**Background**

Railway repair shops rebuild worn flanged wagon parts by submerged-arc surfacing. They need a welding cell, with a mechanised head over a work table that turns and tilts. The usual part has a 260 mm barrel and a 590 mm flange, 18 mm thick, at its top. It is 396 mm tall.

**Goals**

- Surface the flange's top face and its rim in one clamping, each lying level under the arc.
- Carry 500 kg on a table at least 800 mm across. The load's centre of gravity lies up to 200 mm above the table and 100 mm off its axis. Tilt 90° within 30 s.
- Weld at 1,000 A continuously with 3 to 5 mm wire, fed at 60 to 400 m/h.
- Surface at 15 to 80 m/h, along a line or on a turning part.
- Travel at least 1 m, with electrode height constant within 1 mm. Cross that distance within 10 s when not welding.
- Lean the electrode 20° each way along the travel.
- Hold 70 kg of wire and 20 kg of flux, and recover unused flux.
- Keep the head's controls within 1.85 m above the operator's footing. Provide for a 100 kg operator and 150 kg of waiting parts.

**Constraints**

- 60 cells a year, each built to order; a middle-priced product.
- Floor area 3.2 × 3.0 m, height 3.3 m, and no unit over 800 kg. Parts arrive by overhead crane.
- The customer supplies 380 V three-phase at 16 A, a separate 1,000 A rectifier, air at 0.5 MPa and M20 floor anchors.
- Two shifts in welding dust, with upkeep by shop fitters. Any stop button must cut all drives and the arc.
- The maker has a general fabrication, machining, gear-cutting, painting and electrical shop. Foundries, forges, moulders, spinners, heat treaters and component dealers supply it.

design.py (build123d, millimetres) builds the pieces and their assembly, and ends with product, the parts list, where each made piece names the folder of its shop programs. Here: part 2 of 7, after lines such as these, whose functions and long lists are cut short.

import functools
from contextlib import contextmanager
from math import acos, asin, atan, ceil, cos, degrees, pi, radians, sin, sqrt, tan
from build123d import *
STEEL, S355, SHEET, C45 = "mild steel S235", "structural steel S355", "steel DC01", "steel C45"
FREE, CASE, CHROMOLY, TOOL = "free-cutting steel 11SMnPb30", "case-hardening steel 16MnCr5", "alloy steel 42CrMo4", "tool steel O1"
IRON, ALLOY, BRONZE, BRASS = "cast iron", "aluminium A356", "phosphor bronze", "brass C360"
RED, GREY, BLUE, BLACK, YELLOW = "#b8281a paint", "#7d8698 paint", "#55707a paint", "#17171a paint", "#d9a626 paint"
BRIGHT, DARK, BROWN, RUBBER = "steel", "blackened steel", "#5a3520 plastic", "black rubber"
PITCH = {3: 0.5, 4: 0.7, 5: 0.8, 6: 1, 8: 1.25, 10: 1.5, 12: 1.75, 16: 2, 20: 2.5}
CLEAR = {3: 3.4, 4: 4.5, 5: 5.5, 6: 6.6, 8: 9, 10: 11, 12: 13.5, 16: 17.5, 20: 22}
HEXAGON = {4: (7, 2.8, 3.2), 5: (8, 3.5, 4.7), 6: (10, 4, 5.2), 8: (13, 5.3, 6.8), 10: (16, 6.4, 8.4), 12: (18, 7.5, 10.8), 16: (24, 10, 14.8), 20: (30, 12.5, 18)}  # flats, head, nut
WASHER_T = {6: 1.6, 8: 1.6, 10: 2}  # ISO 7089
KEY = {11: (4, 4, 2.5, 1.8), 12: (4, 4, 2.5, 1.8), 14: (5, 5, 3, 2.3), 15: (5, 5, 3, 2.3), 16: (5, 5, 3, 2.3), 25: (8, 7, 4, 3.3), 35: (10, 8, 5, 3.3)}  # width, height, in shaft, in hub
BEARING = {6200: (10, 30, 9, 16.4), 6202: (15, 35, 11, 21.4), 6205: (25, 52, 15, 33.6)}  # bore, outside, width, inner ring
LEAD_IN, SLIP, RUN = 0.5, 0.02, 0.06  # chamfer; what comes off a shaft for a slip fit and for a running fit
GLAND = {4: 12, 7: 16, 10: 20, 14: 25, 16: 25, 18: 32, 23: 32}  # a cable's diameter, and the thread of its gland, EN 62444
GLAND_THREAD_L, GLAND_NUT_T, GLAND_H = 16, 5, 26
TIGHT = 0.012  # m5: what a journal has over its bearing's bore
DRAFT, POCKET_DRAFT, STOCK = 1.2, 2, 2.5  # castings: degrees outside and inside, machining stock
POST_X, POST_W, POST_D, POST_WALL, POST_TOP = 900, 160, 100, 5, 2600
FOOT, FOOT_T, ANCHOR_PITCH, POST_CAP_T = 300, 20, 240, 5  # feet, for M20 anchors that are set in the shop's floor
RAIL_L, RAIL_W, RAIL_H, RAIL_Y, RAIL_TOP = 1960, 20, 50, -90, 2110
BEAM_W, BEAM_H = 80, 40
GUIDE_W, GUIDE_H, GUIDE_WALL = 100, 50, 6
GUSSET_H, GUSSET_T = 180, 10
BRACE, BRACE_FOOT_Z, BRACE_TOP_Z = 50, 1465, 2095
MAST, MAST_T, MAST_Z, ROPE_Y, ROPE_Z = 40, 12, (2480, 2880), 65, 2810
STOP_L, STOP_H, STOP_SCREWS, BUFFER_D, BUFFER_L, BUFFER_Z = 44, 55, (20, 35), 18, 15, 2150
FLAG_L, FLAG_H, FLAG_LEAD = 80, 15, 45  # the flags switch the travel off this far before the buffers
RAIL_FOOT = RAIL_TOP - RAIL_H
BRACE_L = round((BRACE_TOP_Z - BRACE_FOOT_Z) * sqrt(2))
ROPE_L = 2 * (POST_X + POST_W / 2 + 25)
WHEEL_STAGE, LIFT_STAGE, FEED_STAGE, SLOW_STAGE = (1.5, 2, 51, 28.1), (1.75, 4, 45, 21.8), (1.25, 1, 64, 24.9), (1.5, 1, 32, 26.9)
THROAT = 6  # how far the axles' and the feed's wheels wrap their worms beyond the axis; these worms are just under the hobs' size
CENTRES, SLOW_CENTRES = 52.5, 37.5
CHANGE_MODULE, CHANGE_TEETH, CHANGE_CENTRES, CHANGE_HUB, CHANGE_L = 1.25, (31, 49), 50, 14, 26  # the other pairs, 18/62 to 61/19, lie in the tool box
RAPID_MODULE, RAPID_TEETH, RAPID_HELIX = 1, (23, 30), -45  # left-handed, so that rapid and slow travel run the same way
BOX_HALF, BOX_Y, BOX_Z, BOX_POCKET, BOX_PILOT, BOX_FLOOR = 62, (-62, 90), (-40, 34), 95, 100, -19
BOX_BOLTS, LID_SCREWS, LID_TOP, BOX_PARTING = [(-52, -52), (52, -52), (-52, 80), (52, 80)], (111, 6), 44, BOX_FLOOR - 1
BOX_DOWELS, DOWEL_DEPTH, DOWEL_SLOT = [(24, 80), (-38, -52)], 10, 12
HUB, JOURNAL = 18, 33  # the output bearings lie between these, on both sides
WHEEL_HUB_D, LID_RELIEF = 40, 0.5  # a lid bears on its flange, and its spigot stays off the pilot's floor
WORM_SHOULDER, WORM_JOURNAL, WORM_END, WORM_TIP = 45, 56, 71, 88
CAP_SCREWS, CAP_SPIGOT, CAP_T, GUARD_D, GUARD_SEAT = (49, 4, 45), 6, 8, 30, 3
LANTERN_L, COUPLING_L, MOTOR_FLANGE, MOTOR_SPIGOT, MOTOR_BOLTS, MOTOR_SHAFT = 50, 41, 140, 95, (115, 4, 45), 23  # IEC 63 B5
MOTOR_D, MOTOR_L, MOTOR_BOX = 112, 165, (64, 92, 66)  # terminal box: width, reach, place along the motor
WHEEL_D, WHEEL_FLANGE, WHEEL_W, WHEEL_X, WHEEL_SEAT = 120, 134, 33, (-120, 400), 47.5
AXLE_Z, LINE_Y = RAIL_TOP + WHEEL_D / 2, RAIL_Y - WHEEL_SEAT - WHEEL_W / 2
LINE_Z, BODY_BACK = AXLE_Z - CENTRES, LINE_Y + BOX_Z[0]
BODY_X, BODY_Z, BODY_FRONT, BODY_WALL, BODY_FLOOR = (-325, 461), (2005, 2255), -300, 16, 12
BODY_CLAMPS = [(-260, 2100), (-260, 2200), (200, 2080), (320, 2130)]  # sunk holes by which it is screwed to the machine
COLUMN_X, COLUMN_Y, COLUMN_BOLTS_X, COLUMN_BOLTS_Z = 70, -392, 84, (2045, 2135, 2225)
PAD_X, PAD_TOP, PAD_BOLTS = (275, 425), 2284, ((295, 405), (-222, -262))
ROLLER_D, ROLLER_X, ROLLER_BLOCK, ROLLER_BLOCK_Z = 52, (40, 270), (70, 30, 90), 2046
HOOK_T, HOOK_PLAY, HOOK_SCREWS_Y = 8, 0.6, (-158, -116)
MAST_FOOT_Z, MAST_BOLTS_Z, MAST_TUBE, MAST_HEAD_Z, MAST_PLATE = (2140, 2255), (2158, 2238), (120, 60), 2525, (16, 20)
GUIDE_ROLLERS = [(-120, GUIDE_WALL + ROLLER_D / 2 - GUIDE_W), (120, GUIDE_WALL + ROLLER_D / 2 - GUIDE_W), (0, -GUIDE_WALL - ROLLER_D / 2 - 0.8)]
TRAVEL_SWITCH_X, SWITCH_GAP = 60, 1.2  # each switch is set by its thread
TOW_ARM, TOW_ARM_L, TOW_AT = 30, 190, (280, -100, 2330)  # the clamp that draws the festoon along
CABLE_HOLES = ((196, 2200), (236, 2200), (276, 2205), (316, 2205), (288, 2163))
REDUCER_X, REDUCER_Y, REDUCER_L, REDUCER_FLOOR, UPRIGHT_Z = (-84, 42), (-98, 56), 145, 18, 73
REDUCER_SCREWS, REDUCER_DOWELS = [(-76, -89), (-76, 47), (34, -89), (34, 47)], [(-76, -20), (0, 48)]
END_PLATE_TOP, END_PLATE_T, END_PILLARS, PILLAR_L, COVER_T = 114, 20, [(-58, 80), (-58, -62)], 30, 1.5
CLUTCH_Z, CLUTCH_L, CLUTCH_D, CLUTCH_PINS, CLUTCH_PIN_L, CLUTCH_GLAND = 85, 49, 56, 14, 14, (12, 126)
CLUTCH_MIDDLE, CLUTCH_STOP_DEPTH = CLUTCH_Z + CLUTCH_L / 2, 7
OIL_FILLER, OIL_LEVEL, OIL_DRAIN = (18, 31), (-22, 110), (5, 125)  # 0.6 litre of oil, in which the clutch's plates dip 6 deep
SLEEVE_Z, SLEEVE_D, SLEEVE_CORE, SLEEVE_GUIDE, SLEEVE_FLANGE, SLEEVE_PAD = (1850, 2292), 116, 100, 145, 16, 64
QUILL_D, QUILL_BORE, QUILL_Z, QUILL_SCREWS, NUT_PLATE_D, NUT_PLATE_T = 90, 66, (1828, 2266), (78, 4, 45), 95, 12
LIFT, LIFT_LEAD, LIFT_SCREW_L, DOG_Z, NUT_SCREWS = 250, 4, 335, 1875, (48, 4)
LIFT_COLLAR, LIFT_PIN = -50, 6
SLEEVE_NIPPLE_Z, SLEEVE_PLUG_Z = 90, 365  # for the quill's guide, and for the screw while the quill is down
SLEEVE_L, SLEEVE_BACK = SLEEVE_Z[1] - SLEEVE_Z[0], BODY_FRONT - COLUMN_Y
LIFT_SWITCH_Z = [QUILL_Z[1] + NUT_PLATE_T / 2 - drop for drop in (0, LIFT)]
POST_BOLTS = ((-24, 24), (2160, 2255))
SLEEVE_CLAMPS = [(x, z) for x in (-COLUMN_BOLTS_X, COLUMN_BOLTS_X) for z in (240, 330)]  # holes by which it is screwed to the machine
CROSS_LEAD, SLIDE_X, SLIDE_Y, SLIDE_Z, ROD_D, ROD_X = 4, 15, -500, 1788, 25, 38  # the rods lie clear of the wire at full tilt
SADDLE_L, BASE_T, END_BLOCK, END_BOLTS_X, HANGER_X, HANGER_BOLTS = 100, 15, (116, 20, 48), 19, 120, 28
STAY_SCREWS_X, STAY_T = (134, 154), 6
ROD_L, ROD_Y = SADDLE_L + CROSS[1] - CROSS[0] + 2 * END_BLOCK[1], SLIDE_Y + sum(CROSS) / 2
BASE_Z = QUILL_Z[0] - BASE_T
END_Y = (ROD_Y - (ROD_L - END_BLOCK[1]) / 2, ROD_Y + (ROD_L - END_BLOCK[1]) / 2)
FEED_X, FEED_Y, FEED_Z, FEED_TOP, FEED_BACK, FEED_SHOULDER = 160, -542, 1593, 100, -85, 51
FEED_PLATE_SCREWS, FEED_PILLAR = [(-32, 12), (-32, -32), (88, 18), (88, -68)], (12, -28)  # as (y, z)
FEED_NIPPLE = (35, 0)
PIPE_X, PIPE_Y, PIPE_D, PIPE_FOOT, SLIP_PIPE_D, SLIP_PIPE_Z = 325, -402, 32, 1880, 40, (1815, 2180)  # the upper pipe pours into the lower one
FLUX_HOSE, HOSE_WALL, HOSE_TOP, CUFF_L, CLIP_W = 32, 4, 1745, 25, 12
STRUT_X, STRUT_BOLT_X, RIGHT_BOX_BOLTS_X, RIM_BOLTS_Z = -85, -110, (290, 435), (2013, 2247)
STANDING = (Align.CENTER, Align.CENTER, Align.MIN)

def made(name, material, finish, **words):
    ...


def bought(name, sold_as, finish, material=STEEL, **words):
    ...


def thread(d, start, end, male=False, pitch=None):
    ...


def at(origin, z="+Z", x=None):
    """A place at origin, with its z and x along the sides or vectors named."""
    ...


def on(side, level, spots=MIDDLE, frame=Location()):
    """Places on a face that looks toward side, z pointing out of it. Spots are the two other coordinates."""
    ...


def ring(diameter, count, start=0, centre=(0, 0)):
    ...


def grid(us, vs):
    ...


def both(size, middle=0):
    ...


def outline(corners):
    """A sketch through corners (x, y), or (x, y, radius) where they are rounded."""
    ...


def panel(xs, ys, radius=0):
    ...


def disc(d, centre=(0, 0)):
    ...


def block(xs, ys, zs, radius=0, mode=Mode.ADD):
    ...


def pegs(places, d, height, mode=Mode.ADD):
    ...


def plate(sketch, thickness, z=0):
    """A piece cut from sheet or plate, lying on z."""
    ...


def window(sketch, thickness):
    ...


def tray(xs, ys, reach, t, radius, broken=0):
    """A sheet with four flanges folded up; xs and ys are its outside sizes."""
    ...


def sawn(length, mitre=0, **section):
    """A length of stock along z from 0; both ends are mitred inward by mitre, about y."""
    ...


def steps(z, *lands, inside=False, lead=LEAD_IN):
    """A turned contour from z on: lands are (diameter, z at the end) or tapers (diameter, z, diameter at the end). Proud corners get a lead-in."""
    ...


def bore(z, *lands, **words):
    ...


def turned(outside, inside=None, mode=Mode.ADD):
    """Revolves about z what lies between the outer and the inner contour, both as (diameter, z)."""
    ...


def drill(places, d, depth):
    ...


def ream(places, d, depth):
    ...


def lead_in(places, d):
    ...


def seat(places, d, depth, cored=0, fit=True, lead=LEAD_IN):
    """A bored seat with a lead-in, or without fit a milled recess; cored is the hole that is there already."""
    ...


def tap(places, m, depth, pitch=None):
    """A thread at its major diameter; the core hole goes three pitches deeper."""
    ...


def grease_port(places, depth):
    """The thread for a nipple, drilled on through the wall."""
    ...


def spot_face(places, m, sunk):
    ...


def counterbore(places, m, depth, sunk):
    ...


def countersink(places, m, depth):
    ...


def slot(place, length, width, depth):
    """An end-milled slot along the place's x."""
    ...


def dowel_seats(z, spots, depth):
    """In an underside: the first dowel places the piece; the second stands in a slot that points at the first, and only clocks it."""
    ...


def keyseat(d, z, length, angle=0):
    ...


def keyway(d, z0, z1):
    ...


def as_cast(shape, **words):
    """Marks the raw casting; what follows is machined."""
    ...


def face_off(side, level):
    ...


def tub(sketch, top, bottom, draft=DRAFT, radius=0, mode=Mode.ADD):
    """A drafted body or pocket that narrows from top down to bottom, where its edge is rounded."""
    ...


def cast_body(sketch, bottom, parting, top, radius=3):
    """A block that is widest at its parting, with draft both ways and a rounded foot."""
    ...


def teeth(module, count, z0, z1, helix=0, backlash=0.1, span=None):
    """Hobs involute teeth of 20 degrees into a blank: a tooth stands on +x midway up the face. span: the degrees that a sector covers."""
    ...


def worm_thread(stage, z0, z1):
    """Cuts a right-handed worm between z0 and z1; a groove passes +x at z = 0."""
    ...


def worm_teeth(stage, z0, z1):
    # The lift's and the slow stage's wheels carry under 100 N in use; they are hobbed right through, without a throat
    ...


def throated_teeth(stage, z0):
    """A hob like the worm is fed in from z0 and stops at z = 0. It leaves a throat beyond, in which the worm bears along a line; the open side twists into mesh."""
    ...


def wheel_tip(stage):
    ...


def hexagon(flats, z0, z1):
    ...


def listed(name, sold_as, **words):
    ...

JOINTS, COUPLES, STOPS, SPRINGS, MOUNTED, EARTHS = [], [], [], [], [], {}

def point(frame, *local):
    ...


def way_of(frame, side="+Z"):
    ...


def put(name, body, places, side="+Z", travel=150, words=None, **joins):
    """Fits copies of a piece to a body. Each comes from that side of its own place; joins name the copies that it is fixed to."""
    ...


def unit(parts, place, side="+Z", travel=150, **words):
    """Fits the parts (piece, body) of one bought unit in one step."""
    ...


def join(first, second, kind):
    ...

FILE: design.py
def nuts(m, body, places, travel=25, **words):
    return put(listed(f"Nut M{m}", f"ISO4032 M{m}"), body, places, travel=travel, **words)


def jam_nuts(m, pitch, body, places, travel=30, **words):
    fine = f"x{pitch:g}" * (pitch != PITCH[m])
    return put(listed(f"Thin nut M{m}{fine}", f"ISO4035 M{m}{fine}"), body, places, travel=travel, **words)


def earth(name, body, place, base):
    """A stud of its own, left bare, with the earth wire's lug between two nuts."""
    lug = place * Pos(0, 0, 2 + HEXAGON[6][2])
    put("Earth stud", body, place, travel=20, weld=base)
    nuts(6, body, place * Pos(0, 0, 2), 18)
    put("Earth lug", body, lug, travel=18)
    nuts(6, body, lug * Pos(0, 0, 1), 18)
    EARTHS[name] = lug * at((18, 0, 2.8), "+X")


def cable_clamps(d, body, places, base):
    put(listed(f"Cable clamp {d}", f"cable clamp {d} on a weld plate, DIN 3015", material=STEEL, finish="black plastic"), body, places, travel=20, weld=base)


def washers(m, body, places, travel=25, **words):
    return put(listed(f"Wide washer M{m}", f"washer ISO 7093 for M{m}", material=STEEL, finish="zinc steel"), body, places, travel=travel, **words)


def plain_washers(m, body, places):
    put(listed(f"Washer M{m}", f"ISO7089 M{m}"), body, places, travel=25)
    return [place * Pos(0, 0, WASHER_T[m]) for place in places]


def grommets(d, body, places, wall):
    put(listed(f"Grommet {d}", f"push-in cable grommet for a hole of {d}", material="rubber EPDM", finish=RUBBER), body, places, travel=10, press=wall)


def gland_of(d):
    m = GLAND[d]
    return listed(f"Cable gland {d}", f"cable gland M{m} x 1.5 for {d} mm cable", threads=[thread(m, (0, 0, 0), (0, 0, -GLAND_THREAD_L), True, 1.5)], material=BRASS, finish="nickel")


def glands(d, body, places, wall, way_in=None, **words):
    """Glands that grip cables of d, with their nuts; places lie on the outer face of a wall that thick."""
    m = GLAND[d]
    counter = listed(f"Gland nut M{m}", f"lock nut M{m} x 1.5 for a cable gland", threads=[thread(m, (0, 0, 0), (0, 0, GLAND_NUT_T), False, 1.5)], material=BRASS, finish="nickel")
    put(gland_of(d), body, places, travel=25, words=way_in)
    put(counter, body, [place * Pos(0, 0, -wall) * Rot(0, 180, 0) for place in places], travel=25, **words)


def nipple(body, places):
    put("Grease nipple", body, places, travel=15)


def hose_end(d, body, place, spigot, travel=CUFF_L + 5):
    """A hose's end on a spigot of d, under its clip; the hose leaves along the place's z."""
    outside = d + 2 * HOSE_WALL
    cuff = listed(f"Hose cuff {d}", f"plain end of an abrasion-proof hose {d} x {HOSE_WALL}", material="rubber EPDM", finish=RUBBER)
    clip = listed(f"Hose clip {outside}", f"hose clip DIN 3017 for {outside} mm, with a thumb screw", material=STEEL, finish="zinc steel")
    put(clip, body, place * Pos(0, 0, (CUFF_L - CLIP_W) / 2), travel=travel, clamp=put(cuff, body, place, travel=travel, press=spigot))


def keyed(body, shaft, d, z, length, angle=0):
    """A parallel key in the seat of a shaft that stands at the place shaft."""
    width, height, depth, _ = KEY[d]
    name = listed(f"Key {width}x{height}x{length}", f"parallel key DIN 6885 A {width}x{height}x{length}", material=C45, finish=BRIGHT)
    return put(name, body, shaft * Rot(0, 0, angle) * at((d / 2 - depth, 0, z), "+X", "+Z"), travel=12)


def bearing(number, turning, still, place, side, travel, shaft, housing=None):
    """Its inner ring is pressed on; the outer one slips into its seat, between shoulder and cap."""
    rings = [(listed(f"Bearing {number} {which}", f"BEARING {number}"), body) for which, body in (("inner", turning), ("outer", still))]
    inner, outer = unit(rings, place, side, travel)
    join(inner, shaft, "press")
    if housing:
        join(outer, housing, "press")
    return outer


def seal(d, outside, body, place, housing, side="+Z", width=7):
    name = listed(f"Lip seal {d}x{outside}", f"shaft seal DIN 3760 A {d}x{outside}x{width}", material="rubber NBR", finish=RUBBER)
    return put(name, body, place, side, 30, press=housing)


def hinge(name, parent, place, side="+Z", moves=None, **words):
    JOINTS.append({"name": name, "type": "hinge", "on": parent, "moves": moves or name, "at": point(place, 0, 0, 0), "axis": way_of(place, side), **words})


def slide(name, parent, moves, origin, axis, span, **words):
    JOINTS.append({"name": name, "type": "slide", "on": parent, "moves": moves, "at": list(origin), "axis": list(axis), "range": list(span), **words})


def couple(follows, drive, between, ratio=None, **words):
    COUPLES.append({"follows": follows, "drive": drive, "between": list(between), **({"ratio": ratio} if ratio else {}), **words})


# ---------------------------------------------------------------- frame


@made("Post", STEEL, GREY)
def make_post():
    with BuildPart() as p:
        sawn(POST_TOP - FOOT_T - POST_CAP_T, type="box", w=POST_W, h=POST_D, wall=POST_WALL, r=8)
    return p.part


@made("Post foot", STEEL, GREY)
def make_post_foot():
    with BuildPart() as p:
        plate(panel(both(FOOT / 2), both(FOOT / 2), 15), FOOT_T)
        drill(on("+Z", FOOT_T, grid(both(ANCHOR_PITCH / 2), both(ANCHOR_PITCH / 2))), CLEAR[20], FOOT_T)
        drill(on("+Z", FOOT_T), 30, FOOT_T)  # vent and drain
    return p.part


@made("Post cap", STEEL, GREY)
def make_post_cap():
    with BuildPart() as p:
        plate(panel(both(POST_W / 2), both(POST_D / 2), 8), POST_CAP_T)
    return p.part


@made("Gusset", STEEL, GREY)
def make_gusset():
    with BuildPart() as p:
        plate(outline([(0, 0), (0, -GUSSET_H), (10, -GUSSET_H), (BEAM_W, -30), (BEAM_W, 0)]), GUSSET_T)
    return p.part


@made("Rail beam", STEEL, GREY)
def make_rail_beam():
    with BuildPart() as p:
        sawn(RAIL_L, type="box", w=BEAM_W, h=BEAM_H, wall=4, r=5)
    return p.part


@made("Rail", S355, GREY)
def make_rail():
    with BuildPart() as p:
        sawn(RAIL_L, type="rect", w=RAIL_W, h=RAIL_H)
        tap(on("+Y", RAIL_H / 2, [(0, z) for s in STOP_SCREWS for z in (STOP_L - s, RAIL_L - STOP_L + s)]), 8, 18)
    return p.part


@made("Guide channel", STEEL, GREY)
def make_guide_channel():
    with BuildPart() as p:
        sawn(RAIL_L, type="channel", w=GUIDE_W, h=GUIDE_H, wall=GUIDE_WALL)
    return p.part


@made("Switch flag", STEEL, GREY)
def make_switch_flag():
    with BuildPart() as p:
        sawn(FLAG_L, type="rect", w=30, h=FLAG_H)
    return p.part


@made("Knee brace", STEEL, GREY)
def make_knee_brace():
    with BuildPart() as p:
        sawn(BRACE_L, mitre=45, type="angle", w=BRACE, h=BRACE, wall=5)
    return p.part


@made("Cable mast", S355, GREY)
def make_cable_mast():
    with BuildPart() as p:
        plate(panel(both(MAST / 2), MAST_Z), MAST_T)
        window(panel((-CLEAR[6] / 2, MAST), both(CLEAR[6] / 2, ROPE_Z), CLEAR[6] / 2 - 0.1), MAST_T)  # the wire is laid in from behind
    return p.part


@made("Festoon wire", "stainless steel 304", "stainless steel", threads=[thread(6, (0, 0, 0), (0, 0, 30), True), thread(6, (0, 0, ROPE_L), (0, 0, ROPE_L - 30), True)])
def make_festoon_wire():
    with BuildPart() as p:
        sawn(ROPE_L, type="round", d=6)
    return p.part


@bought("Festoon ring", "welded round ring 4 x 60", "zinc steel")
def make_festoon_ring():
    with BuildPart() as p:
        Torus(32, 2)
    return p.part


@made("Rail stop", STEEL, GREY)
def make_rail_stop():
    with BuildPart() as p:
        sawn(STOP_L, type="rect", w=RAIL_W, h=STOP_H)
        drill(on("+Y", STOP_H / 2, [(0, s) for s in STOP_SCREWS]), CLEAR[8], STOP_H)
        tap(on("-Z", 0, [(0, BUFFER_Z - RAIL_TOP - STOP_H / 2)]), 6, 10)
    return p.part


@bought("Buffer", "rubber buffer 18 x 15 with M6 stud", RUBBER, "rubber NR", threads=[thread(6, (0, 0, 0), (0, 0, -8), True)])
def make_buffer():
    with BuildPart() as p:
        turned(steps(-8, (6, 0), (BUFFER_D, BUFFER_L), lead=0))
    return p.part

# ---------------------------------------------------------------- worm boxes and motors


def wheel_pocket():
    """The cast pocket for a worm wheel."""
    tub(disc(BOX_POCKET), BOX_Z[1] + STOCK, BOX_FLOOR, POCKET_DRAFT, 5, Mode.SUBTRACT)


def output_seats(relief):
    seat(on("+Z", BOX_Z[1]), BOX_PILOT, BOX_Z[1] - HUB, cored=BOX_POCKET - 3)
    seat(on("+Z", BOX_FLOOR), BEARING[6205][1], BOX_FLOOR + JOURNAL)
    seat(on("+Z", -JOURNAL), 42, relief, fit=False)
    tap(on("+Z", BOX_Z[1], ring(*LID_SCREWS)), 5, 10)


@made("Worm box", IRON, RED)
def make_worm_box():
    with BuildPart() as p:
        cast_body(panel(both(BOX_HALF + STOCK + 1.5), (BOX_Y[0] - 1, BOX_Y[1] + 1), 10), BOX_Z[0] - STOCK, BOX_PARTING, BOX_Z[1] + STOCK)
        wheel_pocket()
        as_cast(p.part, parting=BOX_PARTING)
        face_off("+Z", BOX_Z[1])
        face_off("-Z", BOX_Z[0])
        output_seats(-JOURNAL - BOX_Z[0])
        drill(on("+Z", BOX_Z[1], BOX_BOLTS), CLEAR[8], BOX_Z[1] - BOX_Z[0])
        dowel_seats(BOX_Z[0], BOX_DOWELS, DOWEL_DEPTH + 1)
        for side, level in (("+X", BOX_HALF), ("-X", -BOX_HALF)):
            face_off(side, level)
            tap(on(side, level, ring(*CAP_SCREWS, (CENTRES, 0))), 6, 12)
        seat(on("+X", BOX_HALF, [(CENTRES, 0)]), BEARING[6202][1], 2 * BOX_HALF)
        lead_in(on("-X", -BOX_HALF, [(CENTRES, 0)]), BEARING[6202][1])
        grease_port(on("+Y", BOX_Y[1] + 1), 23)
    return p.part


def lid(*nose):
    foot = HUB + LID_RELIEF
    turned(steps(foot, (BOX_PILOT - SLIP, BOX_Z[1]), (2 * BOX_HALF, LID_TOP), *nose), bore(foot, (BEARING[6205][1], JOURNAL), (42, nose[-1][1] if nose else LID_TOP)))
    counterbore(on("+Z", LID_TOP, ring(*LID_SCREWS)), 5, LID_TOP - BOX_Z[1], 5.5)


@made("Box lid", IRON, RED)
def make_box_lid():
    with BuildPart() as p:
        lid()
    return p.part


@made("Seal cap", IRON, RED)
def make_seal_cap():
    with BuildPart() as p:
        turned(steps(-CAP_SPIGOT, (35 - SLIP, 0), (62, CAP_T)), bore(-CAP_SPIGOT, (26, 2), (17, CAP_T - GUARD_SEAT), (GUARD_D + 0.3, CAP_T)))
        drill(on("+Z", CAP_T, ring(*CAP_SCREWS)), CLEAR[6], CAP_T)
    return p.part


@made("Blind cap", IRON, RED)
def make_blind_cap():
    with BuildPart() as p:
        turned(steps(-CAP_SPIGOT, (35 - SLIP, 0), (62, CAP_T)), bore(-CAP_SPIGOT, (26, -3), (0, CAP_T), lead=0))
        drill(on("+Z", CAP_T, ring(*CAP_SCREWS)), CLEAR[6], CAP_T)
    return p.part


@made("Motor lantern", IRON, RED)
def make_motor_lantern():
    with BuildPart() as p:
        turned(steps(-CAP_SPIGOT, (35 - SLIP, 0), (76, LANTERN_L - 10), (MOTOR_FLANGE, LANTERN_L)),
               bore(-CAP_SPIGOT, (26, 2), (17, CAP_T), (63, LANTERN_L - 4), (MOTOR_SPIGOT, LANTERN_L)))
        drill(on("+Z", CAP_T, ring(*CAP_SCREWS)), CLEAR[6], CAP_T)
        tap(on("+Z", LANTERN_L, ring(*MOTOR_BOLTS)), 8, 10)
    return p.part


@made("Coupling", FREE, DARK)
def make_coupling():
    with BuildPart() as p:
        turned(steps(0, (22, COUPLING_L)), bore(0, (11, COUPLING_L)))
        keyway(11, 0, COUPLING_L)
    return p.part


@made("End washer", FREE, DARK)
def make_end_washer():
    with BuildPart() as p:
        turned(steps(0, (32, 6)), [(CLEAR[8], 0), (CLEAR[8], 1.5), (18, 6)])
    return p.part


MOTOR = "three-phase motor IEC 63 B5, 380 V 0.25 kW 1400 rpm"


def motor_case():
    """Flange on z = 0, the body above it, the terminal box toward +x."""
    width, reach, along = MOTOR_BOX
    with BuildPart() as p:
        turned(steps(-3, (MOTOR_SPIGOT - SLIP, 0), (MOTOR_FLANGE, 10), (MOTOR_D - 18, 115)), bore(-3, (80, 1.5), (12.1, 22), (56, 92), (12.1, 104), (0, 115), lead=0))
        with Locations((0, 0, 22)), PolarLocations(MOTOR_D / 2 - 6, 24, 7.5):
            Box(12, 3, 88, align=STANDING)
        block((40, reach), both(width / 2), both(width / 2, along), 4)
        pegs(on("+Z", 10, ring(*MOTOR_BOLTS)), 16, 110, Mode.SUBTRACT)
        drill(on("+Z", 10, ring(*MOTOR_BOLTS)), CLEAR[8], 10)
        pegs(on("-Y", -width / 2, [(reach - 17, along)]), 20, 12)
    return p.part


def fan_cowl():
    with BuildPart() as p:
        pegs(on("+Z", 115), MOTOR_D, MOTOR_L - 115)
        fillet(p.edges().sort_by(Axis.Z)[-1], 14)
        pegs(on("+Z", 115), MOTOR_D - 24, MOTOR_L - 117, Mode.SUBTRACT)
        pegs(on("+Z", 115, ring(*MOTOR_BOLTS)), 14, MOTOR_L, Mode.SUBTRACT)
        with Locations((0, 0, MOTOR_L)), PolarLocations(24, 12):
            Box(24, 4, 6, mode=Mode.SUBTRACT)
    return p.part


@bought("Travel motor", MOTOR, "#a9a6ae paint", ALLOY, grams=3300)
def make_travel_motor():
    return motor_case()


@bought("Travel motor cowl", MOTOR, "#b08e74 paint", grams=200)
def make_travel_motor_cowl():
    return fan_cowl()


@bought("Head motor", MOTOR, "#4a2220 paint", ALLOY, grams=3300)
def make_head_motor():
    return motor_case()


@bought("Head motor cowl", MOTOR, "#4a2220 paint", grams=200)
def make_head_motor_cowl():
    return fan_cowl()


@bought("Motor rotor", MOTOR, BRIGHT, grams=1300)
def make_motor_rotor():
    with BuildPart() as p:
        turned(steps(-MOTOR_SHAFT, (11 - SLIP, 0), (12, 22.2), (55, 91.8), (12, 103), lead=0.3))
        block((3, 7), both(2), (-20, -4))
    return p.part


def worm_wheel(*rim):
    turned(steps(-HUB, (WHEEL_HUB_D, -10), *rim, (WHEEL_HUB_D, HUB)), bore(-HUB, (25, HUB)))
    keyway(25, -HUB, HUB)


def throated_wheel(stage):
    """Its rim rises over the throat."""
    tip = wheel_tip(stage)
    worm_wheel((tip, 1), (tip, 3.5, tip + 0.8), (tip + 0.8, THROAT - 0.5, tip + 2.2), (tip + 2.2, THROAT))
    throated_teeth(stage, -10)


def worm_lands(stage, half=22, shoulder=WORM_SHOULDER):
    """From the left bearing's shoulder to the right one's."""
    return (19, 7 - WORM_SHOULDER), (15.5, -half), (round(stage[3] + 2 * stage[0], 1), half), (15.5, shoulder - 7), (19, shoulder)


def driven_worm(stage):
    """A worm with a coupling end toward +z."""
    turned(steps(-WORM_JOURNAL, (15 + TIGHT, -WORM_SHOULDER), *worm_lands(stage), (15 + TIGHT, WORM_END), (11 - SLIP, WORM_TIP)))
    worm_thread(stage, -22, 22)
    keyseat(11, (WORM_END + WORM_TIP) / 2, 14)


# ---------------------------------------------------------------- carriage and travel drive


@made("Axle worm wheel", BRONZE, "bronze")
def make_axle_worm_wheel():
    with BuildPart() as p:
        throated_wheel(WHEEL_STAGE)
    return p.part


@made("Left worm", CASE, BRIGHT)
def make_left_worm():
    with BuildPart() as p:
        driven_worm(WHEEL_STAGE)
    return p.part


@made("Right worm", CASE, BRIGHT)
def make_right_worm():
    gear, end = BOX_HALF + UPRIGHT_Z - 6, BOX_HALF + CLUTCH_Z + CLUTCH_L
    with BuildPart() as p:
        turned(steps(-WORM_TIP, (11 - SLIP, -WORM_END), (15 + TIGHT, -WORM_SHOULDER), *worm_lands(WHEEL_STAGE), (15 + TIGHT, gear),
                     (14 - RUN, gear + 18), (13.4, gear + 19.1), (14 - RUN, end - 0.5), (8 - RUN, end + 8)))
        worm_thread(WHEEL_STAGE, -22, 22)
        keyseat(11, -(WORM_END + WORM_TIP) / 2, 14)
        keyseat(14, BOX_HALF + CLUTCH_MIDDLE, 22)
    return p.part


@made("Axle", C45, BRIGHT)
def make_axle():
    end = WHEEL_SEAT + WHEEL_W - 0.5
    with BuildPart() as p:
        turned(steps(0.5 - JOURNAL, (25 + TIGHT, JOURNAL), (30, WHEEL_SEAT), (25 - SLIP, end)))
        keyseat(25, 0, 28)
        keyseat(25, WHEEL_SEAT + WHEEL_W / 2, 28)
        tap(on("-Z", 0.5 - JOURNAL) + on("+Z", end), 8, 17)
    return p.part


@made("Running wheel", CHROMOLY, DARK)
def make_running_wheel():
    cheek = (WHEEL_W - RAIL_W - 1) / 2
    with BuildPart() as p:
        turned(steps(0, (WHEEL_FLANGE, cheek), (WHEEL_D, WHEEL_W - cheek), (WHEEL_FLANGE, WHEEL_W)), bore(0, (25, WHEEL_W)))
        keyway(25, 0, WHEEL_W)
    return p.part


LINE_L = WHEEL_X[1] - WHEEL_X[0] - 2 * (WORM_END + COUPLING_L)


@made("Line shaft", C45, DARK)
def make_line_shaft():
    with BuildPart() as p:
        turned(steps(-MOTOR_SHAFT, (11 - SLIP, 0), (15, LINE_L), (11 - SLIP, LINE_L + MOTOR_SHAFT)))
        keyseat(11, -13, 14)
        keyseat(11, LINE_L + 13, 14)
    return p.part


GUARD_L = WHEEL_X[1] - WHEEL_X[0] - 2 * (BOX_HALF + CAP_T - GUARD_SEAT) - 1


@made("Shaft guard", STEEL, RED)
def make_shaft_guard():
    with BuildPart() as p:
        sawn(GUARD_L, type="tube", d=GUARD_D, wall=2)
    return p.part


@made("Carriage body", IRON, RED)
def make_carriage_body():
    """A ribbed tub, open to the front: x along the rail, y up, z = 0 at its back."""
    (x0, x1), (z0, z1), depth = BODY_X, BODY_Z, BODY_BACK - BODY_FRONT
    ribs = [x0 + BODY_WALL / 2 + 1, *both(COLUMN_BOLTS_X, COLUMN_X), x1 - BODY_WALL / 2 - 1]
    with BuildPart() as p:
        top = PAD_TOP + STOCK + 2
        cast_body(outline([(x0, z0, 20), (x1, z0, 8), (x1, z1, 8), (PAD_X[1], z1, 8), (PAD_X[1], top, 8), (PAD_X[0], top, 8), (PAD_X[0], z1, 8), (x0, z1, 20)]), -STOCK, BODY_FLOOR, depth + STOCK)
        for left, right in zip(ribs, ribs[1:]):
            tub(panel((left + 11, right - 11), (z0 + BODY_WALL, z1 - BODY_WALL), 16), depth + STOCK, BODY_FLOOR + 1, POCKET_DRAFT, 5, Mode.SUBTRACT)
        with Locations(*BODY_CLAMPS):
            add(Solid.revolve(Plane.XZ * outline([(0, -STOCK), (16, -STOCK), (14, 5, 3), (0, 5)]), 360, Axis.Z), mode=Mode.SUBTRACT)
        as_cast(p.part, parting=BODY_FLOOR)
        drill(on("-Z", 5, BODY_CLAMPS), CLEAR[6], BODY_FLOOR - 4)
        face_off("+Z", depth)
        face_off("-Z", 0)
        face_off("+Y", PAD_TOP)
        tap(on("-Z", 0, [(x + u, AXLE_Z - v) for x in WHEEL_X for u, v in BOX_BOLTS]), 8, 19)
        ream(on("-Z", 0, [(x + u, AXLE_Z - v) for x in WHEEL_X for u, v in BOX_DOWELS]), 6, BODY_FLOOR + 2)
        tap(on("-Z", 0, grid(both(COLUMN_BOLTS_X, COLUMN_X), MAST_BOLTS_Z)), 12, 23)
        drill(on("-Z", 0, CABLE_HOLES), 30, BODY_FLOOR + 1)
        countersink(on("+Z", BODY_FLOOR + 1, [(u, ROLLER_BLOCK_Z) for x in ROLLER_X for u in both(22, x)]), 10, BODY_FLOOR + 1)
        tap(on("+Z", depth, grid(both(COLUMN_BOLTS_X, COLUMN_X), COLUMN_BOLTS_Z)), 12, 23)
        tap(on("+Z", depth, grid((STRUT_BOLT_X, *RIGHT_BOX_BOLTS_X), RIM_BOLTS_Z)), 8, 17)
        tap(on("+Y", PAD_TOP, [(x, BODY_BACK - y) for x, y in grid(*PAD_BOLTS)]), 10, 19)
    return p.part


@made("Roller block", STEEL, RED)
def make_roller_block():
    w, h, length = ROLLER_BLOCK
    with BuildPart() as p:
        sawn(length, type="rect", w=w, h=h)
        tap(on("-Z", 0, grid(both(22), [0])), 10, 22)
        ream(on("+Y", h / 2, [(0, RAIL_Y - RAIL_W / 2 - ROLLER_D / 2 - BODY_BACK)]), 20, h)  # 20 H7 for a KR 52's shank
        tap(on("-X", -w / 2, grid([0], [y - BODY_BACK for y in HOOK_SCREWS_Y])), 6, 14)
    return p.part


@made("Safety hook", STEEL, RED)
def make_safety_hook():
    """It reaches round the rail, scrapes it clean, and keeps the carriage from lifting off; x is the product's y."""
    (front, back), low, high = both(RAIL_W / 2 + HOOK_PLAY, RAIL_Y), RAIL_FOOT - HOOK_PLAY, RAIL_TOP + HOOK_PLAY
    heel, (foot, knee) = HOOK_SCREWS_Y[0] - 10, both(13, ROLLER_BLOCK_Z)
    with BuildPart() as p:
        plate(outline([(heel, foot, 4), (back - 4, foot, 8), (back - 4, low), (front, low), (front, high), (back, high), (back, high - 8), (back + 12, high - 8),
                       (back + 12, high + 16, 6), (front - 22, high + 16, 10), (front - 22, knee, 8), (heel, knee, 4)]), HOOK_T)
        drill(on("+Z", HOOK_T, grid(HOOK_SCREWS_Y, [ROLLER_BLOCK_Z])), CLEAR[6], HOOK_T)
    return p.part


FOLLOWER = "cam follower KR 52 PP"


@bought("Follower stud", FOLLOWER, BRIGHT, grams=210, threads=[thread(20, (0, 0, -19.5), (0, 0, -40.5), True, 1.5)])
def make_follower_stud():
    with BuildPart() as p:
        turned(steps(-40.5, (20, 0), (36, 1), (24, 25), (36, 26), lead=0))
    return p.part


@bought("Follower roller", FOLLOWER, BRIGHT, grams=250)
def make_follower_roller():
    with BuildPart() as p:
        turned(steps(1.1, (ROLLER_D, 24.9)), bore(1.1, (24.1, 24.9), lead=0))
    return p.part


@made("Mast foot", STEEL, RED)
def make_mast_foot():
    with BuildPart() as p:
        plate(panel(both(COLUMN_BOLTS_X + 20), MAST_FOOT_Z, 10), MAST_PLATE[0] - 1)
        drill(on("+Z", MAST_PLATE[0] - 1, grid(both(COLUMN_BOLTS_X), MAST_BOLTS_Z)), CLEAR[12], MAST_PLATE[0] - 1)
    return p.part


@made("Mast tube", STEEL, RED)
def make_mast_tube():
    with BuildPart() as p:
        sawn(MAST_HEAD_Z - MAST_FOOT_Z[0] - 10, type="box", w=MAST_TUBE[0], h=MAST_TUBE[1], wall=5, r=8)
    return p.part


@made("Mast head", STEEL, RED)
def make_mast_head():
    back, t = BODY_BACK + 5, MAST_PLATE[1]
    with BuildPart() as p:
        plate(outline([(-72, back, 10), (72, back, 10), (150, -100, 20), (150, -4, 15), (-150, -4, 15), (-150, -100, 20)]), t)
        ream(on("+Z", t, GUIDE_ROLLERS), 20, t)  # 20 H7 for a KR 52's shank
        tap(on("+Z", t, grid(both(TRAVEL_SWITCH_X), [-GUIDE_W / 2])), 12, t, 1)
    return p.part


@made("Tow arm", STEEL, RED)
def make_tow_arm():
    with BuildPart() as p:
        sawn(TOW_ARM_L, type="box", w=TOW_ARM, h=TOW_ARM, wall=3, r=4)
    return p.part


SWITCH_THREAD = [thread(12, (0, 0, 0), (0, 0, 55), True, 1)]


def proximity_switch():
    """It senses at z = 0, and nothing touches it."""
    turned(steps(0, (12, 55), (10, 65)))


@bought("Limit switch", "inductive proximity switch M12, two-wire, 24 V 200 mA, 2 mm range, normally closed", "brass", "brass C360", grams=40, threads=SWITCH_THREAD)
def make_limit_switch():
    with BuildPart() as p:
        proximity_switch()
    return p.part


def oil_ports(frame=Location()):
    """Filler, level and drain."""
    return on("+Y", REDUCER_Y[1], [OIL_FILLER], frame) + on("-X", REDUCER_X[0], [OIL_LEVEL], frame) + on("-Y", REDUCER_Y[0], [OIL_DRAIN], frame)

@made("Reducer housing", IRON, RED)
def make_reducer_housing():
    (x0, x1), (y0, y1), top = REDUCER_X, REDUCER_Y, REDUCER_L + STOCK
    upright, slow, floor = [(-SLOW_CENTRES, UPRIGHT_Z)], [(0, -CHANGE_CENTRES)], REDUCER_FLOOR + 2
    with BuildPart() as p:
        cast_body(panel((x0 - 5, x1 + 2), (y0 - 5, y1 + 5), 10), -STOCK, REDUCER_FLOOR, top)
        tub(panel((x0 + 13, x1 - 10), (y0 + 14, y1 - 15), 14), top, floor, 1.5, 4, Mode.SUBTRACT)
        as_cast(p.part, parting=REDUCER_FLOOR)
        for side, level in (("+Z", REDUCER_L), ("-Z", 0), ("+Y", y1), ("-Y", y0), ("-X", x0)):
            face_off(side, level)
        seat(on("-Z", 0), 35, 8)
        drill(on("-Z", 0), 24, floor)
        drill(on("-Z", 0, ring(*CAP_SCREWS)), CLEAR[6], floor)
        spot_face(on("+Z", floor, ring(*CAP_SCREWS)), 6, 2)
        seat(on("+Z", floor, slow), 35, floor - 7, lead=0)  # too deep for a chamfer mill
        seat(on("+Z", 7, slow), 26, 2, fit=False)
        tap(on("+Z", REDUCER_L, REDUCER_SCREWS), 6, 13)
        ream(on("+Z", REDUCER_L, REDUCER_DOWELS), 6, 12)
        seat(on("+Y", y1, upright), 35, y1 - y0 - CAP_SPIGOT)
        seat(on("-Y", y0, upright), 36, CAP_SPIGOT, fit=False)
        for side, level in (("+Y", y1), ("-Y", y0)):
            tap(on(side, level, ring(*CAP_SCREWS, upright[0])), 6, 11)
        tap(on("+Y", y1, [(0, CLUTCH_MIDDLE)]), 6, 17)  # a locked set screw keeps the clutch's field from turning
        tap(on("+Y", y1, [CLUTCH_GLAND]), 12, 17, 1.5)
        tap(oil_ports(), 12, 17, 1.5)
    return p.part


@made("Pilot ring", FREE, BRIGHT)
def make_pilot_ring():
    with BuildPart() as p:
        turned(steps(-CAP_SPIGOT, (35 - SLIP, 0), (35 - SLIP, 1.5, 35.05), (35.05, 8)), bore(-CAP_SPIGOT, (26, 8)))  # pressed into the reducer, oil-tight
    return p.part


OIL_THREAD = [thread(12, (0, 0, 0), (0, 0, -10), True, 1.5)]


@bought("Oil plug", "screw plug DIN 908 M12 x 1.5 with a moulded-in sealing ring", "zinc steel", threads=OIL_THREAD)
def make_oil_plug():
    with BuildPart() as p:
        turned(steps(-10, (12, 0), (17, 3)))
        extrude(Pos(0, 0, 3) * outline(ring(7, 6)), 7, dir=(0, 0, -1), mode=Mode.SUBTRACT)
    return p.part


@bought("Oil breather", "filler plug M12 x 1.5 with a breather and a sealing ring", "brass", BRASS, threads=OIL_THREAD)
def make_oil_breather():
    with BuildPart() as p:
        turned(steps(-10, (12, 8), (16, 14)))
        hexagon(17, 0, 6)
        drill(on("-Z", -10), 4, 20)
        drill(on("+X", 8, [(0, 9.5)]), 2, 16)
    return p.part


def rapid_tip(k):
    return round(RAPID_MODULE * (RAPID_TEETH[k] / cos(radians(RAPID_HELIX)) + 2), 1)


@made("Upright worm", CASE, BRIGHT)
def make_upright_worm():
    """The slow stage's worm at z = 0, and above it the seat of the rapid stage's pinion."""
    low, high = [y + CHANGE_CENTRES for y in REDUCER_Y]
    with BuildPart() as p:
        turned(steps(low + 6, (15 + TIGHT, low + 17), (19, -16), (SLOW_STAGE[3] + 2 * SLOW_STAGE[0], 16), (19, CHANGE_CENTRES - 7),
                     (15 + TIGHT, high + 9), (11 - SLIP, high + 26)))
        worm_thread(SLOW_STAGE, -16, 16)
        keyseat(15, CHANGE_CENTRES + 8, 20)
        keyseat(11, high + 17.5, 14)
    return p.part


@made("Rapid pinion", CHROMOLY, BRIGHT)
def make_rapid_pinion():
    """Its hub reaches up to the bearing."""
    top = REDUCER_Y[1] - 17
    with BuildPart() as p:
        turned(steps(-7, (rapid_tip(0), 7), (26, top - 3), (21, top)), bore(-7, (15, top)))
        keyway(15, -7, top)
        teeth(RAPID_MODULE, RAPID_TEETH[0], -7, 7, helix=RAPID_HELIX)
    return p.part


@made("Slow worm wheel", BRONZE, "bronze")
def make_slow_worm_wheel():
    with BuildPart() as p:
        turned(steps(-12, (24, -8), (wheel_tip(SLOW_STAGE), 8), (24, 12)), bore(-12, (15, 12)))
        keyway(15, -12, 12)
        worm_teeth(SLOW_STAGE, -8, 8)
    return p.part


def change_end(z):
    """The lands of a change-gear shaft beyond the bearing shoulder at z."""
    return (15 + TIGHT, z + 10.5), (12 - SLIP, z + 10.5 + CHANGE_L)


def change_seat(z, angle=0):
    keyseat(12, z + 11 + CHANGE_L / 2, 20, angle)
    tap(on("+Z", z + 10.5 + CHANGE_L), 5, 11)


@made("Slow shaft", C45, BRIGHT)
def make_slow_shaft():
    with BuildPart() as p:
        turned(steps(7, (15 + TIGHT, REDUCER_FLOOR), (20, UPRIGHT_Z - 12), *change_end(REDUCER_L)))
        keyseat(15, UPRIGHT_Z, 20)
        change_seat(REDUCER_L)
    return p.part


@made("Shaft spacer", FREE, BRIGHT)
def make_shaft_spacer():
    with BuildPart() as p:
        turned(steps(UPRIGHT_Z + 12, (20, REDUCER_L)), bore(UPRIGHT_Z + 12, (15.5, REDUCER_L), lead=0))
    return p.part


@made("Rapid gear", BRONZE, "bronze")
def make_rapid_gear():
    with BuildPart() as p:
        turned(steps(-6, (rapid_tip(1), 6), (36, 11.9)), bore(-6, (14, 11.9)))
        teeth(RAPID_MODULE, RAPID_TEETH[1], -6, 6, helix=RAPID_HELIX)
        ream(on("+Z", 11.9, ring(2 * CLUTCH_PINS, 2, -180 / RAPID_TEETH[1])), 5, CLUTCH_PIN_L / 2)
    return p.part


@bought("Circlip 14", "circlip DIN 471 14 x 1", DARK, "spring steel", flexible=True)
def make_circlip_14():
    with BuildPart() as p:
        extrude(disc(18) - disc(13.4) - panel((0, 10), both(1)), 1)
    return p.part


CLUTCH = "double electromagnetic multi-plate clutch 56, wet running, 24 V 10 W, 5 N m, bore 14"


@bought("Clutch field", CLUTCH, DARK, grams=170)
def make_clutch_field():
    with BuildPart() as p:
        turned(steps(-8.3, (CLUTCH_D, 8.3)), bore(-8.3, (36.1, 8.3), lead=0))
        drill(on("+Y", CLUTCH_D / 2), 6.2, CLUTCH_STOP_DEPTH)
    return p.part


@bought("Clutch rotor", CLUTCH, BRIGHT, grams=350)
def make_clutch_rotor():
    half = CLUTCH_L / 2 - 1
    with BuildPart() as p:
        turned(steps(-half, (20.8, -15.3), (CLUTCH_D - 2, -8.5), (36, 8.5), (CLUTCH_D - 2, 15.3), (20.8, half), lead=0), bore(-half, (14, half)))
        keyway(14, -half, half)
    return p.part


@bought("Clutch armature", CLUTCH, BRIGHT, grams=85)
def make_clutch_armature():
    """Two pins drive it; it is drawn to the rotor when its side of the field is on."""
    with BuildPart() as p:
        turned(steps(-CLUTCH_L / 2, (38, -19.5), (CLUTCH_D - 2, -15.5)), bore(-CLUTCH_L / 2, (21, -15.5), lead=0))
        drill(on("-Z", -CLUTCH_L / 2, grid([0], both(CLUTCH_PINS))), 5.05, CLUTCH_PIN_L / 2 + 0.5)
    return p.part


@made("Clutch stub", C45, BRIGHT)
def make_clutch_stub():
    face = CLUTCH_Z + CLUTCH_L
    with BuildPart() as p:
        turned(steps(face, (36, face + 9), (20, REDUCER_L), *change_end(REDUCER_L)))
        ream(on("-Z", face), 8, 10)
        ream(on("-Z", face, grid([0], both(CLUTCH_PINS))), 5, CLUTCH_PIN_L / 2)
        change_seat(REDUCER_L)
    return p.part


def knob(m, length, d):
    """A knurled knob with a stud."""
    turned(steps(-length, (m, 0), (d / 2, 6), (d, 18), lead=0.5))
    pegs(on("+Z", 6, ring(d + 3, 10)), 7, 12, Mode.SUBTRACT)


@bought("Clamp knob", "knurled knob 25 with M6 x 16 stud", "black plastic", "bakelite", threads=[thread(6, (0, 0, 0), (0, 0, -16), True)])
def make_clamp_knob():
    with BuildPart() as p:
        knob(6, 16, 25)
    return p.part


@made("End plate", STEEL, RED)
def make_end_plate():
    shafts = [(0, 0), (0, -CHANGE_CENTRES)]
    with BuildPart() as p:
        plate(panel(REDUCER_X, (REDUCER_Y[0], END_PLATE_TOP), 3), END_PLATE_T)
        seat(on("-Z", 0, shafts), 35, 11)
        seat(on("-Z", 11, shafts), 30, END_PLATE_T - 11, lead=0)
        lead_in(on("+Z", END_PLATE_T, shafts), 30)
        dowel_seats(0, REDUCER_DOWELS, END_PLATE_T)
        drill(on("-Z", 0, REDUCER_SCREWS), CLEAR[6], END_PLATE_T)
        tap(on("-Z", 0, END_PILLARS), 6, END_PLATE_T)
    return p.part


def change_gear(count):
    turned(steps(0, (20, CHANGE_HUB), (CHANGE_MODULE * (count + 2), CHANGE_L)), bore(0, (12, CHANGE_L)))
    keyway(12, 0, CHANGE_L)
    teeth(CHANGE_MODULE, count, CHANGE_HUB, CHANGE_L)


@made("Change pinion", CHROMOLY, BRIGHT)
def make_change_pinion():
    with BuildPart() as p:
        change_gear(CHANGE_TEETH[0])
    return p.part


@made("Change gear", CHROMOLY, BRIGHT)
def make_change_gear():
    with BuildPart() as p:
        change_gear(CHANGE_TEETH[1])
    return p.part


@bought("Cover pillar", "hexagon spacer M6 x 30, male and female", "zinc steel", threads=[thread(6, (0, 0, 0), (0, 0, -8), True), thread(6, (0, 0, PILLAR_L), (0, 0, PILLAR_L - 18))])
def make_cover_pillar():
    with BuildPart() as p:
        hexagon(10, 0, PILLAR_L)
        pegs(on("-Z", 0), 6, 8)
        drill(on("+Z", PILLAR_L), 6, 18)
    return p.part


def gear_cover(xs, ys, screws_at):
    """A folded cover, lying on its outer face; seen from the plate its x runs the other way."""
    tray((-xs[1], -xs[0]), ys, PILLAR_L + COVER_T, COVER_T, COVER_T)
    drill(on("+Z", COVER_T, [(-x, y) for x, y in screws_at]), CLEAR[6], COVER_T)


@made("Travel gear cover", SHEET, RED)
def make_travel_gear_cover():
    with BuildPart() as p:
        gear_cover(REDUCER_X, (REDUCER_Y[0], END_PLATE_TOP), END_PILLARS)
    return p.part

# ---------------------------------------------------------------- lift


def wing(ys, zs, reach, radius=6):
    """A drafted pad that stands out of the parting x = 0 by reach, to both sides."""
    with BuildPart(mode=Mode.PRIVATE) as p:
        extrude(Plane.YZ * panel(ys, zs, radius), reach, both=True, taper=DRAFT)
    return p.part


@made("Lift sleeve", IRON, RED)
def make_lift_sleeve():
    low, high, back = -STOCK - 1.5, SLEEVE_L + STOCK + 1.5, SLEEVE_BACK + STOCK + 2
    body_z = [z - SLEEVE_Z[0] for z in BODY_Z]
    with BuildPart() as p:
        pegs(on("+Z", low), SLEEVE_D, high - low)
        add(wing(both(SLEEVE_D), (low, high), SLEEVE_D), mode=Mode.INTERSECT)
        add(wing(both(17), (5, SLEEVE_L - 20), BOX_HALF + 4))  # bosses for the guide screw and the switches
        add(wing((-SLEEVE_PAD - 4, back), (SLEEVE_L - 38, high), BOX_HALF + 4))  # head
        add(wing((-SLEEVE_PAD - 4, 0), (POST_BOLTS[1][0] - SLEEVE_Z[0] - 22, SLEEVE_L - 20), 42))  # pad for the reel post
        add(wing((0, SLEEVE_BACK - 5), (body_z[0] + 15, SLEEVE_L - 20), 22))  # web
        add(wing((SLEEVE_BACK - SLEEVE_FLANGE - 4, back), (body_z[0] + 5, body_z[1] - 10), COLUMN_BOLTS_X + 16))  # flange
        solid = p.part
        core = [(QUILL_D - 6, low - 1), (QUILL_D - 6, SLEEVE_GUIDE - 8), (SLEEVE_CORE, SLEEVE_GUIDE), (SLEEVE_CORE, high + 1)]
        revolve(Plane.XZ * outline([(0, low - 1), *[(d / 2, z) for d, z in core], (0, high + 1)]), Axis.Z, mode=Mode.SUBTRACT)
        as_cast(p.part, pull="+X", solid=solid, core=core)
        for side, level in (("+Y", SLEEVE_BACK), ("-Y", -SLEEVE_PAD), ("+Z", SLEEVE_L), ("-Z", 0)):
            face_off(side, level)
        seat(on("-Z", 0), QUILL_D, SLEEVE_GUIDE, cored=QUILL_D - 6, lead=0)
        seat(on("-Z", 0), QUILL_D + 10, 7, cored=QUILL_D - 6)
        tap(on("+Z", SLEEVE_L, BOX_BOLTS), 8, 19)
        ream(on("+Z", SLEEVE_L, BOX_DOWELS), 6, DOWEL_DEPTH)
        bolts = grid(both(COLUMN_BOLTS_X), [z - SLEEVE_Z[0] for z in COLUMN_BOLTS_Z])
        drill(on("+Y", SLEEVE_BACK, bolts), CLEAR[12], SLEEVE_FLANGE + 4)
        spot_face(on("-Y", SLEEVE_BACK - SLEEVE_FLANGE - 4, bolts), 12, 4)
        drill(on("+Y", SLEEVE_BACK, SLEEVE_CLAMPS), CLEAR[6], SLEEVE_FLANGE + 4)
        tap(on("-Y", -SLEEVE_PAD, [(x, z - SLEEVE_Z[0]) for x, z in grid(*POST_BOLTS)]), 10, 24)
        tap(on("-X", -BOX_HALF - 4, [(0, DOG_Z - SLEEVE_Z[0])]), 16, 24)
        tap(on("-X", -BOX_HALF - 4, [(0, z - SLEEVE_Z[0]) for z in LIFT_SWITCH_Z]), 12, 18, 1)
        grease_port(on("+X", BOX_HALF + 4, [(0, SLEEVE_NIPPLE_Z)]), 22)
        tap(on("+X", BOX_HALF + 4, [(0, SLEEVE_PLUG_Z)]), 20, 18, 1.5)
    return p.part


@bought("Wiper", "rod wiper 90 x 100 x 7", RUBBER, "rubber NBR")
def make_wiper():
    with BuildPart() as p:
        turned(steps(0, (QUILL_D + 10, 7)), bore(0, (QUILL_D - RUN, 2), (QUILL_D + 3, 7), lead=0))
    return p.part


@bought("Screw plug", "screw plug DIN 908 M20 x 1.5", "zinc steel", threads=[thread(20, (0, 0, 0), (0, 0, -14), True, 1.5)])
def make_screw_plug():
    with BuildPart() as p:
        turned(steps(-14, (20, 0), (25, 4)))
        extrude(Pos(0, 0, 4) * outline(ring(11.6, 6)), 7.5, dir=(0, 0, -1), mode=Mode.SUBTRACT)
    return p.part


@bought("Guide screw", "set screw with dog point ISO 4028 M16 x 40", DARK, threads=[thread(16, (0, 0, 8), (0, 0, 40), True)])
def make_guide_screw():
    with BuildPart() as p:
        turned(steps(0, (12 - RUN, 8), (16, 40)))
        extrude(Pos(0, 0, 34) * outline(ring(9.2, 6)), 6, dir=(0, 0, 1), mode=Mode.SUBTRACT)
    return p.part


@made("Quill", C45, BRIGHT)
def make_quill():
    length = QUILL_Z[1] - QUILL_Z[0]
    with BuildPart() as p:
        turned(steps(0, (QUILL_D - RUN, length), lead=1), bore(0, (QUILL_BORE, length), lead=0))
        slot(at((-QUILL_D / 2, 0, DOG_Z - QUILL_Z[0] + LIFT / 2), "-X", "+Z"), LIFT + 12, 12, 4)  # its ends stop the stroke
        tap(on("-Z", 0, ring(*QUILL_SCREWS)), 8, 16)
        tap(on("+Z", length, ring(*QUILL_SCREWS)), 6, 13)
    return p.part


@made("Nut plate", STEEL, DARK)
def make_nut_plate():
    with BuildPart() as p:
        turned(steps(-3, (QUILL_BORE - 0.3, 0), (NUT_PLATE_D, NUT_PLATE_T)), bore(-3, (28, NUT_PLATE_T)))
        countersink(on("+Z", NUT_PLATE_T, ring(*QUILL_SCREWS)), 6, NUT_PLATE_T)
        countersink(on("+Z", NUT_PLATE_T, ring(*NUT_SCREWS)), 6, NUT_PLATE_T + 3)
    return p.part


LIFT_SET = "lead screw Tr24x4 with bronze flange nut and safety nut"


@bought("Lift screw", LIFT_SET, BRIGHT, C45, grams=1050)
def make_lift_screw():
    with BuildPart() as p:
        turned(steps(-LIFT_SCREW_L, (24, 0), (16 - SLIP, 26)))
        drill(on("+X", 8, [(0, LIFT_PIN)]), 6, 16)
    return p.part


@bought("Lift nut", LIFT_SET, "bronze", BRONZE, grams=560, threads=[thread(6, (*spot, 0), (*spot, -12)) for spot in ring(*NUT_SCREWS)])
def make_lift_nut():
    with BuildPart() as p:
        turned(steps(-60, (38, -45), (34, -42), (38, -12), (60, 0)), bore(-60, (24.1, 0)))
        drill(on("+Z", 0, ring(*NUT_SCREWS)), 6, 12)
    return p.part


@made("Lift shaft", C45, BRIGHT)
def make_lift_shaft():
    with BuildPart() as p:
        turned(steps(LIFT_COLLAR, (32, -JOURNAL), (25 + TIGHT, JOURNAL - 0.5)))
        keyseat(25, 0, 28)
        ream(on("-Z", LIFT_COLLAR), 16, 28)
        ream(on("+X", 16, [(0, LIFT_COLLAR + LIFT_PIN)]), 6, 32)
        tap(on("+Z", JOURNAL - 0.5), 8, 17)
    return p.part


@made("Lift worm wheel", BRONZE, "bronze")
def make_lift_worm_wheel():
    with BuildPart() as p:
        worm_wheel((wheel_tip(LIFT_STAGE), 10))
        worm_teeth(LIFT_STAGE, -10, 10)
    return p.part


@made("Lift worm", CASE, BRIGHT)
def make_lift_worm():
    with BuildPart() as p:
        driven_worm(LIFT_STAGE)
    return p.part


@bought("End cap", "sealing end cap 42 x 7", RUBBER, "rubber NBR")
def make_end_cap():
    with BuildPart() as p:
        turned(steps(0, (42, 7)), bore(0, (37, 5), (0, 7), lead=0))
    return p.part


# ---------------------------------------------------------------- cross slide


@made("Slide base", STEEL, RED)
def make_slide_base():
    (x0, x1), (front, back) = both(ROD_X + 10, SLIDE_X), both(ROD_L / 2, ROD_Y)
    with BuildPart() as p:
        plate(outline([(x0, front, 5), (x1, front, 5), (x1, -444, 10), (168, -425, 10), (168, -385, 10), (110, -340, 20), (x1, -340, 10), (x1, back, 5), (x0, back, 5)]), BASE_T)
        countersink(on("-Z", 0, ring(*QUILL_SCREWS, (COLUMN_X, COLUMN_Y))), 8, BASE_T)
        tap(on("-Z", 0, grid(both(END_BOLTS_X, SLIDE_X), END_Y)), 8, BASE_T)
        countersink(on("-Z", 0, grid(STAY_SCREWS_X, [PIPE_Y])), 6, BASE_T)
    return p.part


@made("End block", STEEL, RED)
def make_end_block():
    """It hangs from z = 0, with z downward."""
    (w, t, high), drop = END_BLOCK, BASE_Z - SLIDE_Z
    with BuildPart() as p:
        sawn(high, type="rect", w=w, h=t)
        ream(on("+Y", t / 2, grid(both(ROD_X), [drop])), ROD_D, t)
        ream(on("+Y", t / 2, [(0, drop)]), 12, t)
        drill(on("+Z", high, grid(both(END_BOLTS_X), [0])), CLEAR[8], high)
        tap(on("+Z", high, grid(both(ROD_X), [0])), 6, high - drop - 10)
    return p.part


@bought("Guide rod", "hardened and ground shaft 25 h6", BRIGHT, C45)
def make_guide_rod():
    with BuildPart() as p:
        turned(steps(-ROD_L / 2, (ROD_D, ROD_L / 2), lead=1))
    return p.part


@made("Saddle", IRON, RED)
def make_saddle():
    """z runs along the rods to the front, y up."""
    half, foot = SADDLE_L / 2, FEED_Z + FEED_TOP - SLIDE_Z
    neck = both(36, HANGER_X)
    with BuildPart() as p:
        cast_body(outline([(-63, -25, 10), (neck[0], -25, 12), (neck[0], foot - 4, 6), (neck[1], foot - 4, 6), (neck[1], 24, 22), (-63, 24, 10)]), -half - STOCK, 0, half + STOCK)
        as_cast(p.part, parting=0)
        for side, level in (("+Z", half), ("-Z", -half), ("-Y", foot)):
            face_off(side, level)
        seat(on("+Z", half, grid(both(ROD_X), [0])), 32, SADDLE_L)
        lead_in(on("-Z", -half, grid(both(ROD_X), [0])), 32)
        seat(on("+Z", half), 28, 40)
        drill(on("+Z", half), 18, SADDLE_L)
        tap(on("+Y", 24, [(0, half - 20)]), 6, 11)
        counterbore(on("+Y", 24, grid([HANGER_X], both(HANGER_BOLTS))), 12, 24 - foot, 24 - foot - 60)
    return p.part


@made("Rod bush", BRONZE, "bronze")
def make_rod_bush():
    with BuildPart() as p:
        turned(steps(-30, (32.07, 0)), bore(-30, (ROD_D + 0.1, 0)))  # the bore closes by 0.06 as it is pressed in
    return p.part


CROSS_SET = "lead screw Tr16x4 with bronze nut"


@bought("Cross screw", CROSS_SET, BRIGHT, C45, grams=530)
def make_cross_screw():
    free = ROD_L / 2 - END_BLOCK[1] - 0.1
    with BuildPart() as p:
        turned(steps(-ROD_L / 2, (12 - RUN, -free), (16, free), (12 - RUN, ROD_L / 2 + 24)))
        drill(on("+X", 6, [(0, ROD_L / 2 + 9)]), 4, 12)
    return p.part


@bought("Cross nut", CROSS_SET, "bronze", BRONZE, grams=140)
def make_cross_nut():
    with BuildPart() as p:
        turned(steps(-40, (28.08, 0)), bore(-40, (16.1, 0)))
    return p.part


@bought("Cross knob", "fluted hand knob 63, bore 12, pinned", "black plastic", "PA6")
def make_cross_knob():
    with BuildPart() as p:
        turned(steps(0, (28, 16), (63, 38), lead=2), bore(0, (12, 24), (0, 38), lead=0))
        pegs(on("+Z", 16, ring(72, 8)), 18, 22, Mode.SUBTRACT)
        drill(on("+X", 14, [(0, 8)]), 4, 28)
    return p.part

# ---------------------------------------------------------------- wire feed


@made("Feed housing", IRON, RED)
def make_feed_housing():
    top, xs = BOX_Z[1] + STOCK, both(BOX_HALF + STOCK + 2)
    with BuildPart() as p:
        cast_body(panel(xs, (BOX_Y[0] - 1, FEED_TOP + 4.5), 10), -50, BOX_PARTING, top)
        tub(panel(xs, (18, FEED_TOP + 4.5), 10), BOX_PARTING, FEED_BACK, radius=3)
        wheel_pocket()
        as_cast(p.part, parting=BOX_PARTING)
        for side, level in (("+Z", BOX_Z[1]), ("+X", BOX_HALF), ("-X", -BOX_HALF), ("+Y", FEED_TOP)):
            face_off(side, level)
        output_seats(9)
        seat(on("+X", BOX_HALF, [(CENTRES, 0)]), 35, BOX_HALF + WORM_JOURNAL)
        seat(on("+X", -WORM_JOURNAL, [(CENTRES, 0)]), 26, 1.5, fit=False)
        seat(on("+X", BOX_HALF, [(CENTRES, -CHANGE_CENTRES)]), 35, 2 * BOX_HALF)
        lead_in(on("-X", -BOX_HALF, [(CENTRES, -CHANGE_CENTRES)]), 35)
        tap(on("+X", BOX_HALF, FEED_PLATE_SCREWS), 6, 11)
        tap(on("-X", -BOX_HALF, ring(*CAP_SCREWS, (CENTRES, -CHANGE_CENTRES))), 6, 12)
        tap(on("+Y", FEED_TOP, grid([SLIDE_X + HANGER_X - FEED_X], both(HANGER_BOLTS, FEED_Y - SLIDE_Y))), 12, 19)
        grease_port(on("+Y", FEED_TOP, [FEED_NIPPLE]), 32)
    return p.part


@made("Feed worm", CASE, BRIGHT)
def make_feed_worm():
    with BuildPart() as p:
        turned(steps(-WORM_JOURNAL, (15 + TIGHT, -WORM_SHOULDER), *worm_lands(FEED_STAGE, 16, FEED_SHOULDER), *change_end(FEED_SHOULDER)))
        worm_thread(FEED_STAGE, -16, 16)
        change_seat(FEED_SHOULDER, 90)
    return p.part


@made("Input shaft", C45, BRIGHT)
def make_input_shaft():
    with BuildPart() as p:
        turned(steps(-WORM_TIP, (11 - SLIP, -WORM_END), (15 + TIGHT, -WORM_SHOULDER), (19, FEED_SHOULDER), *change_end(FEED_SHOULDER)))
        keyseat(11, -(WORM_END + WORM_TIP) / 2, 14)
        change_seat(FEED_SHOULDER)
    return p.part


@made("Feed worm wheel", BRONZE, "bronze")
def make_feed_worm_wheel():
    with BuildPart() as p:
        throated_wheel(FEED_STAGE)
    return p.part
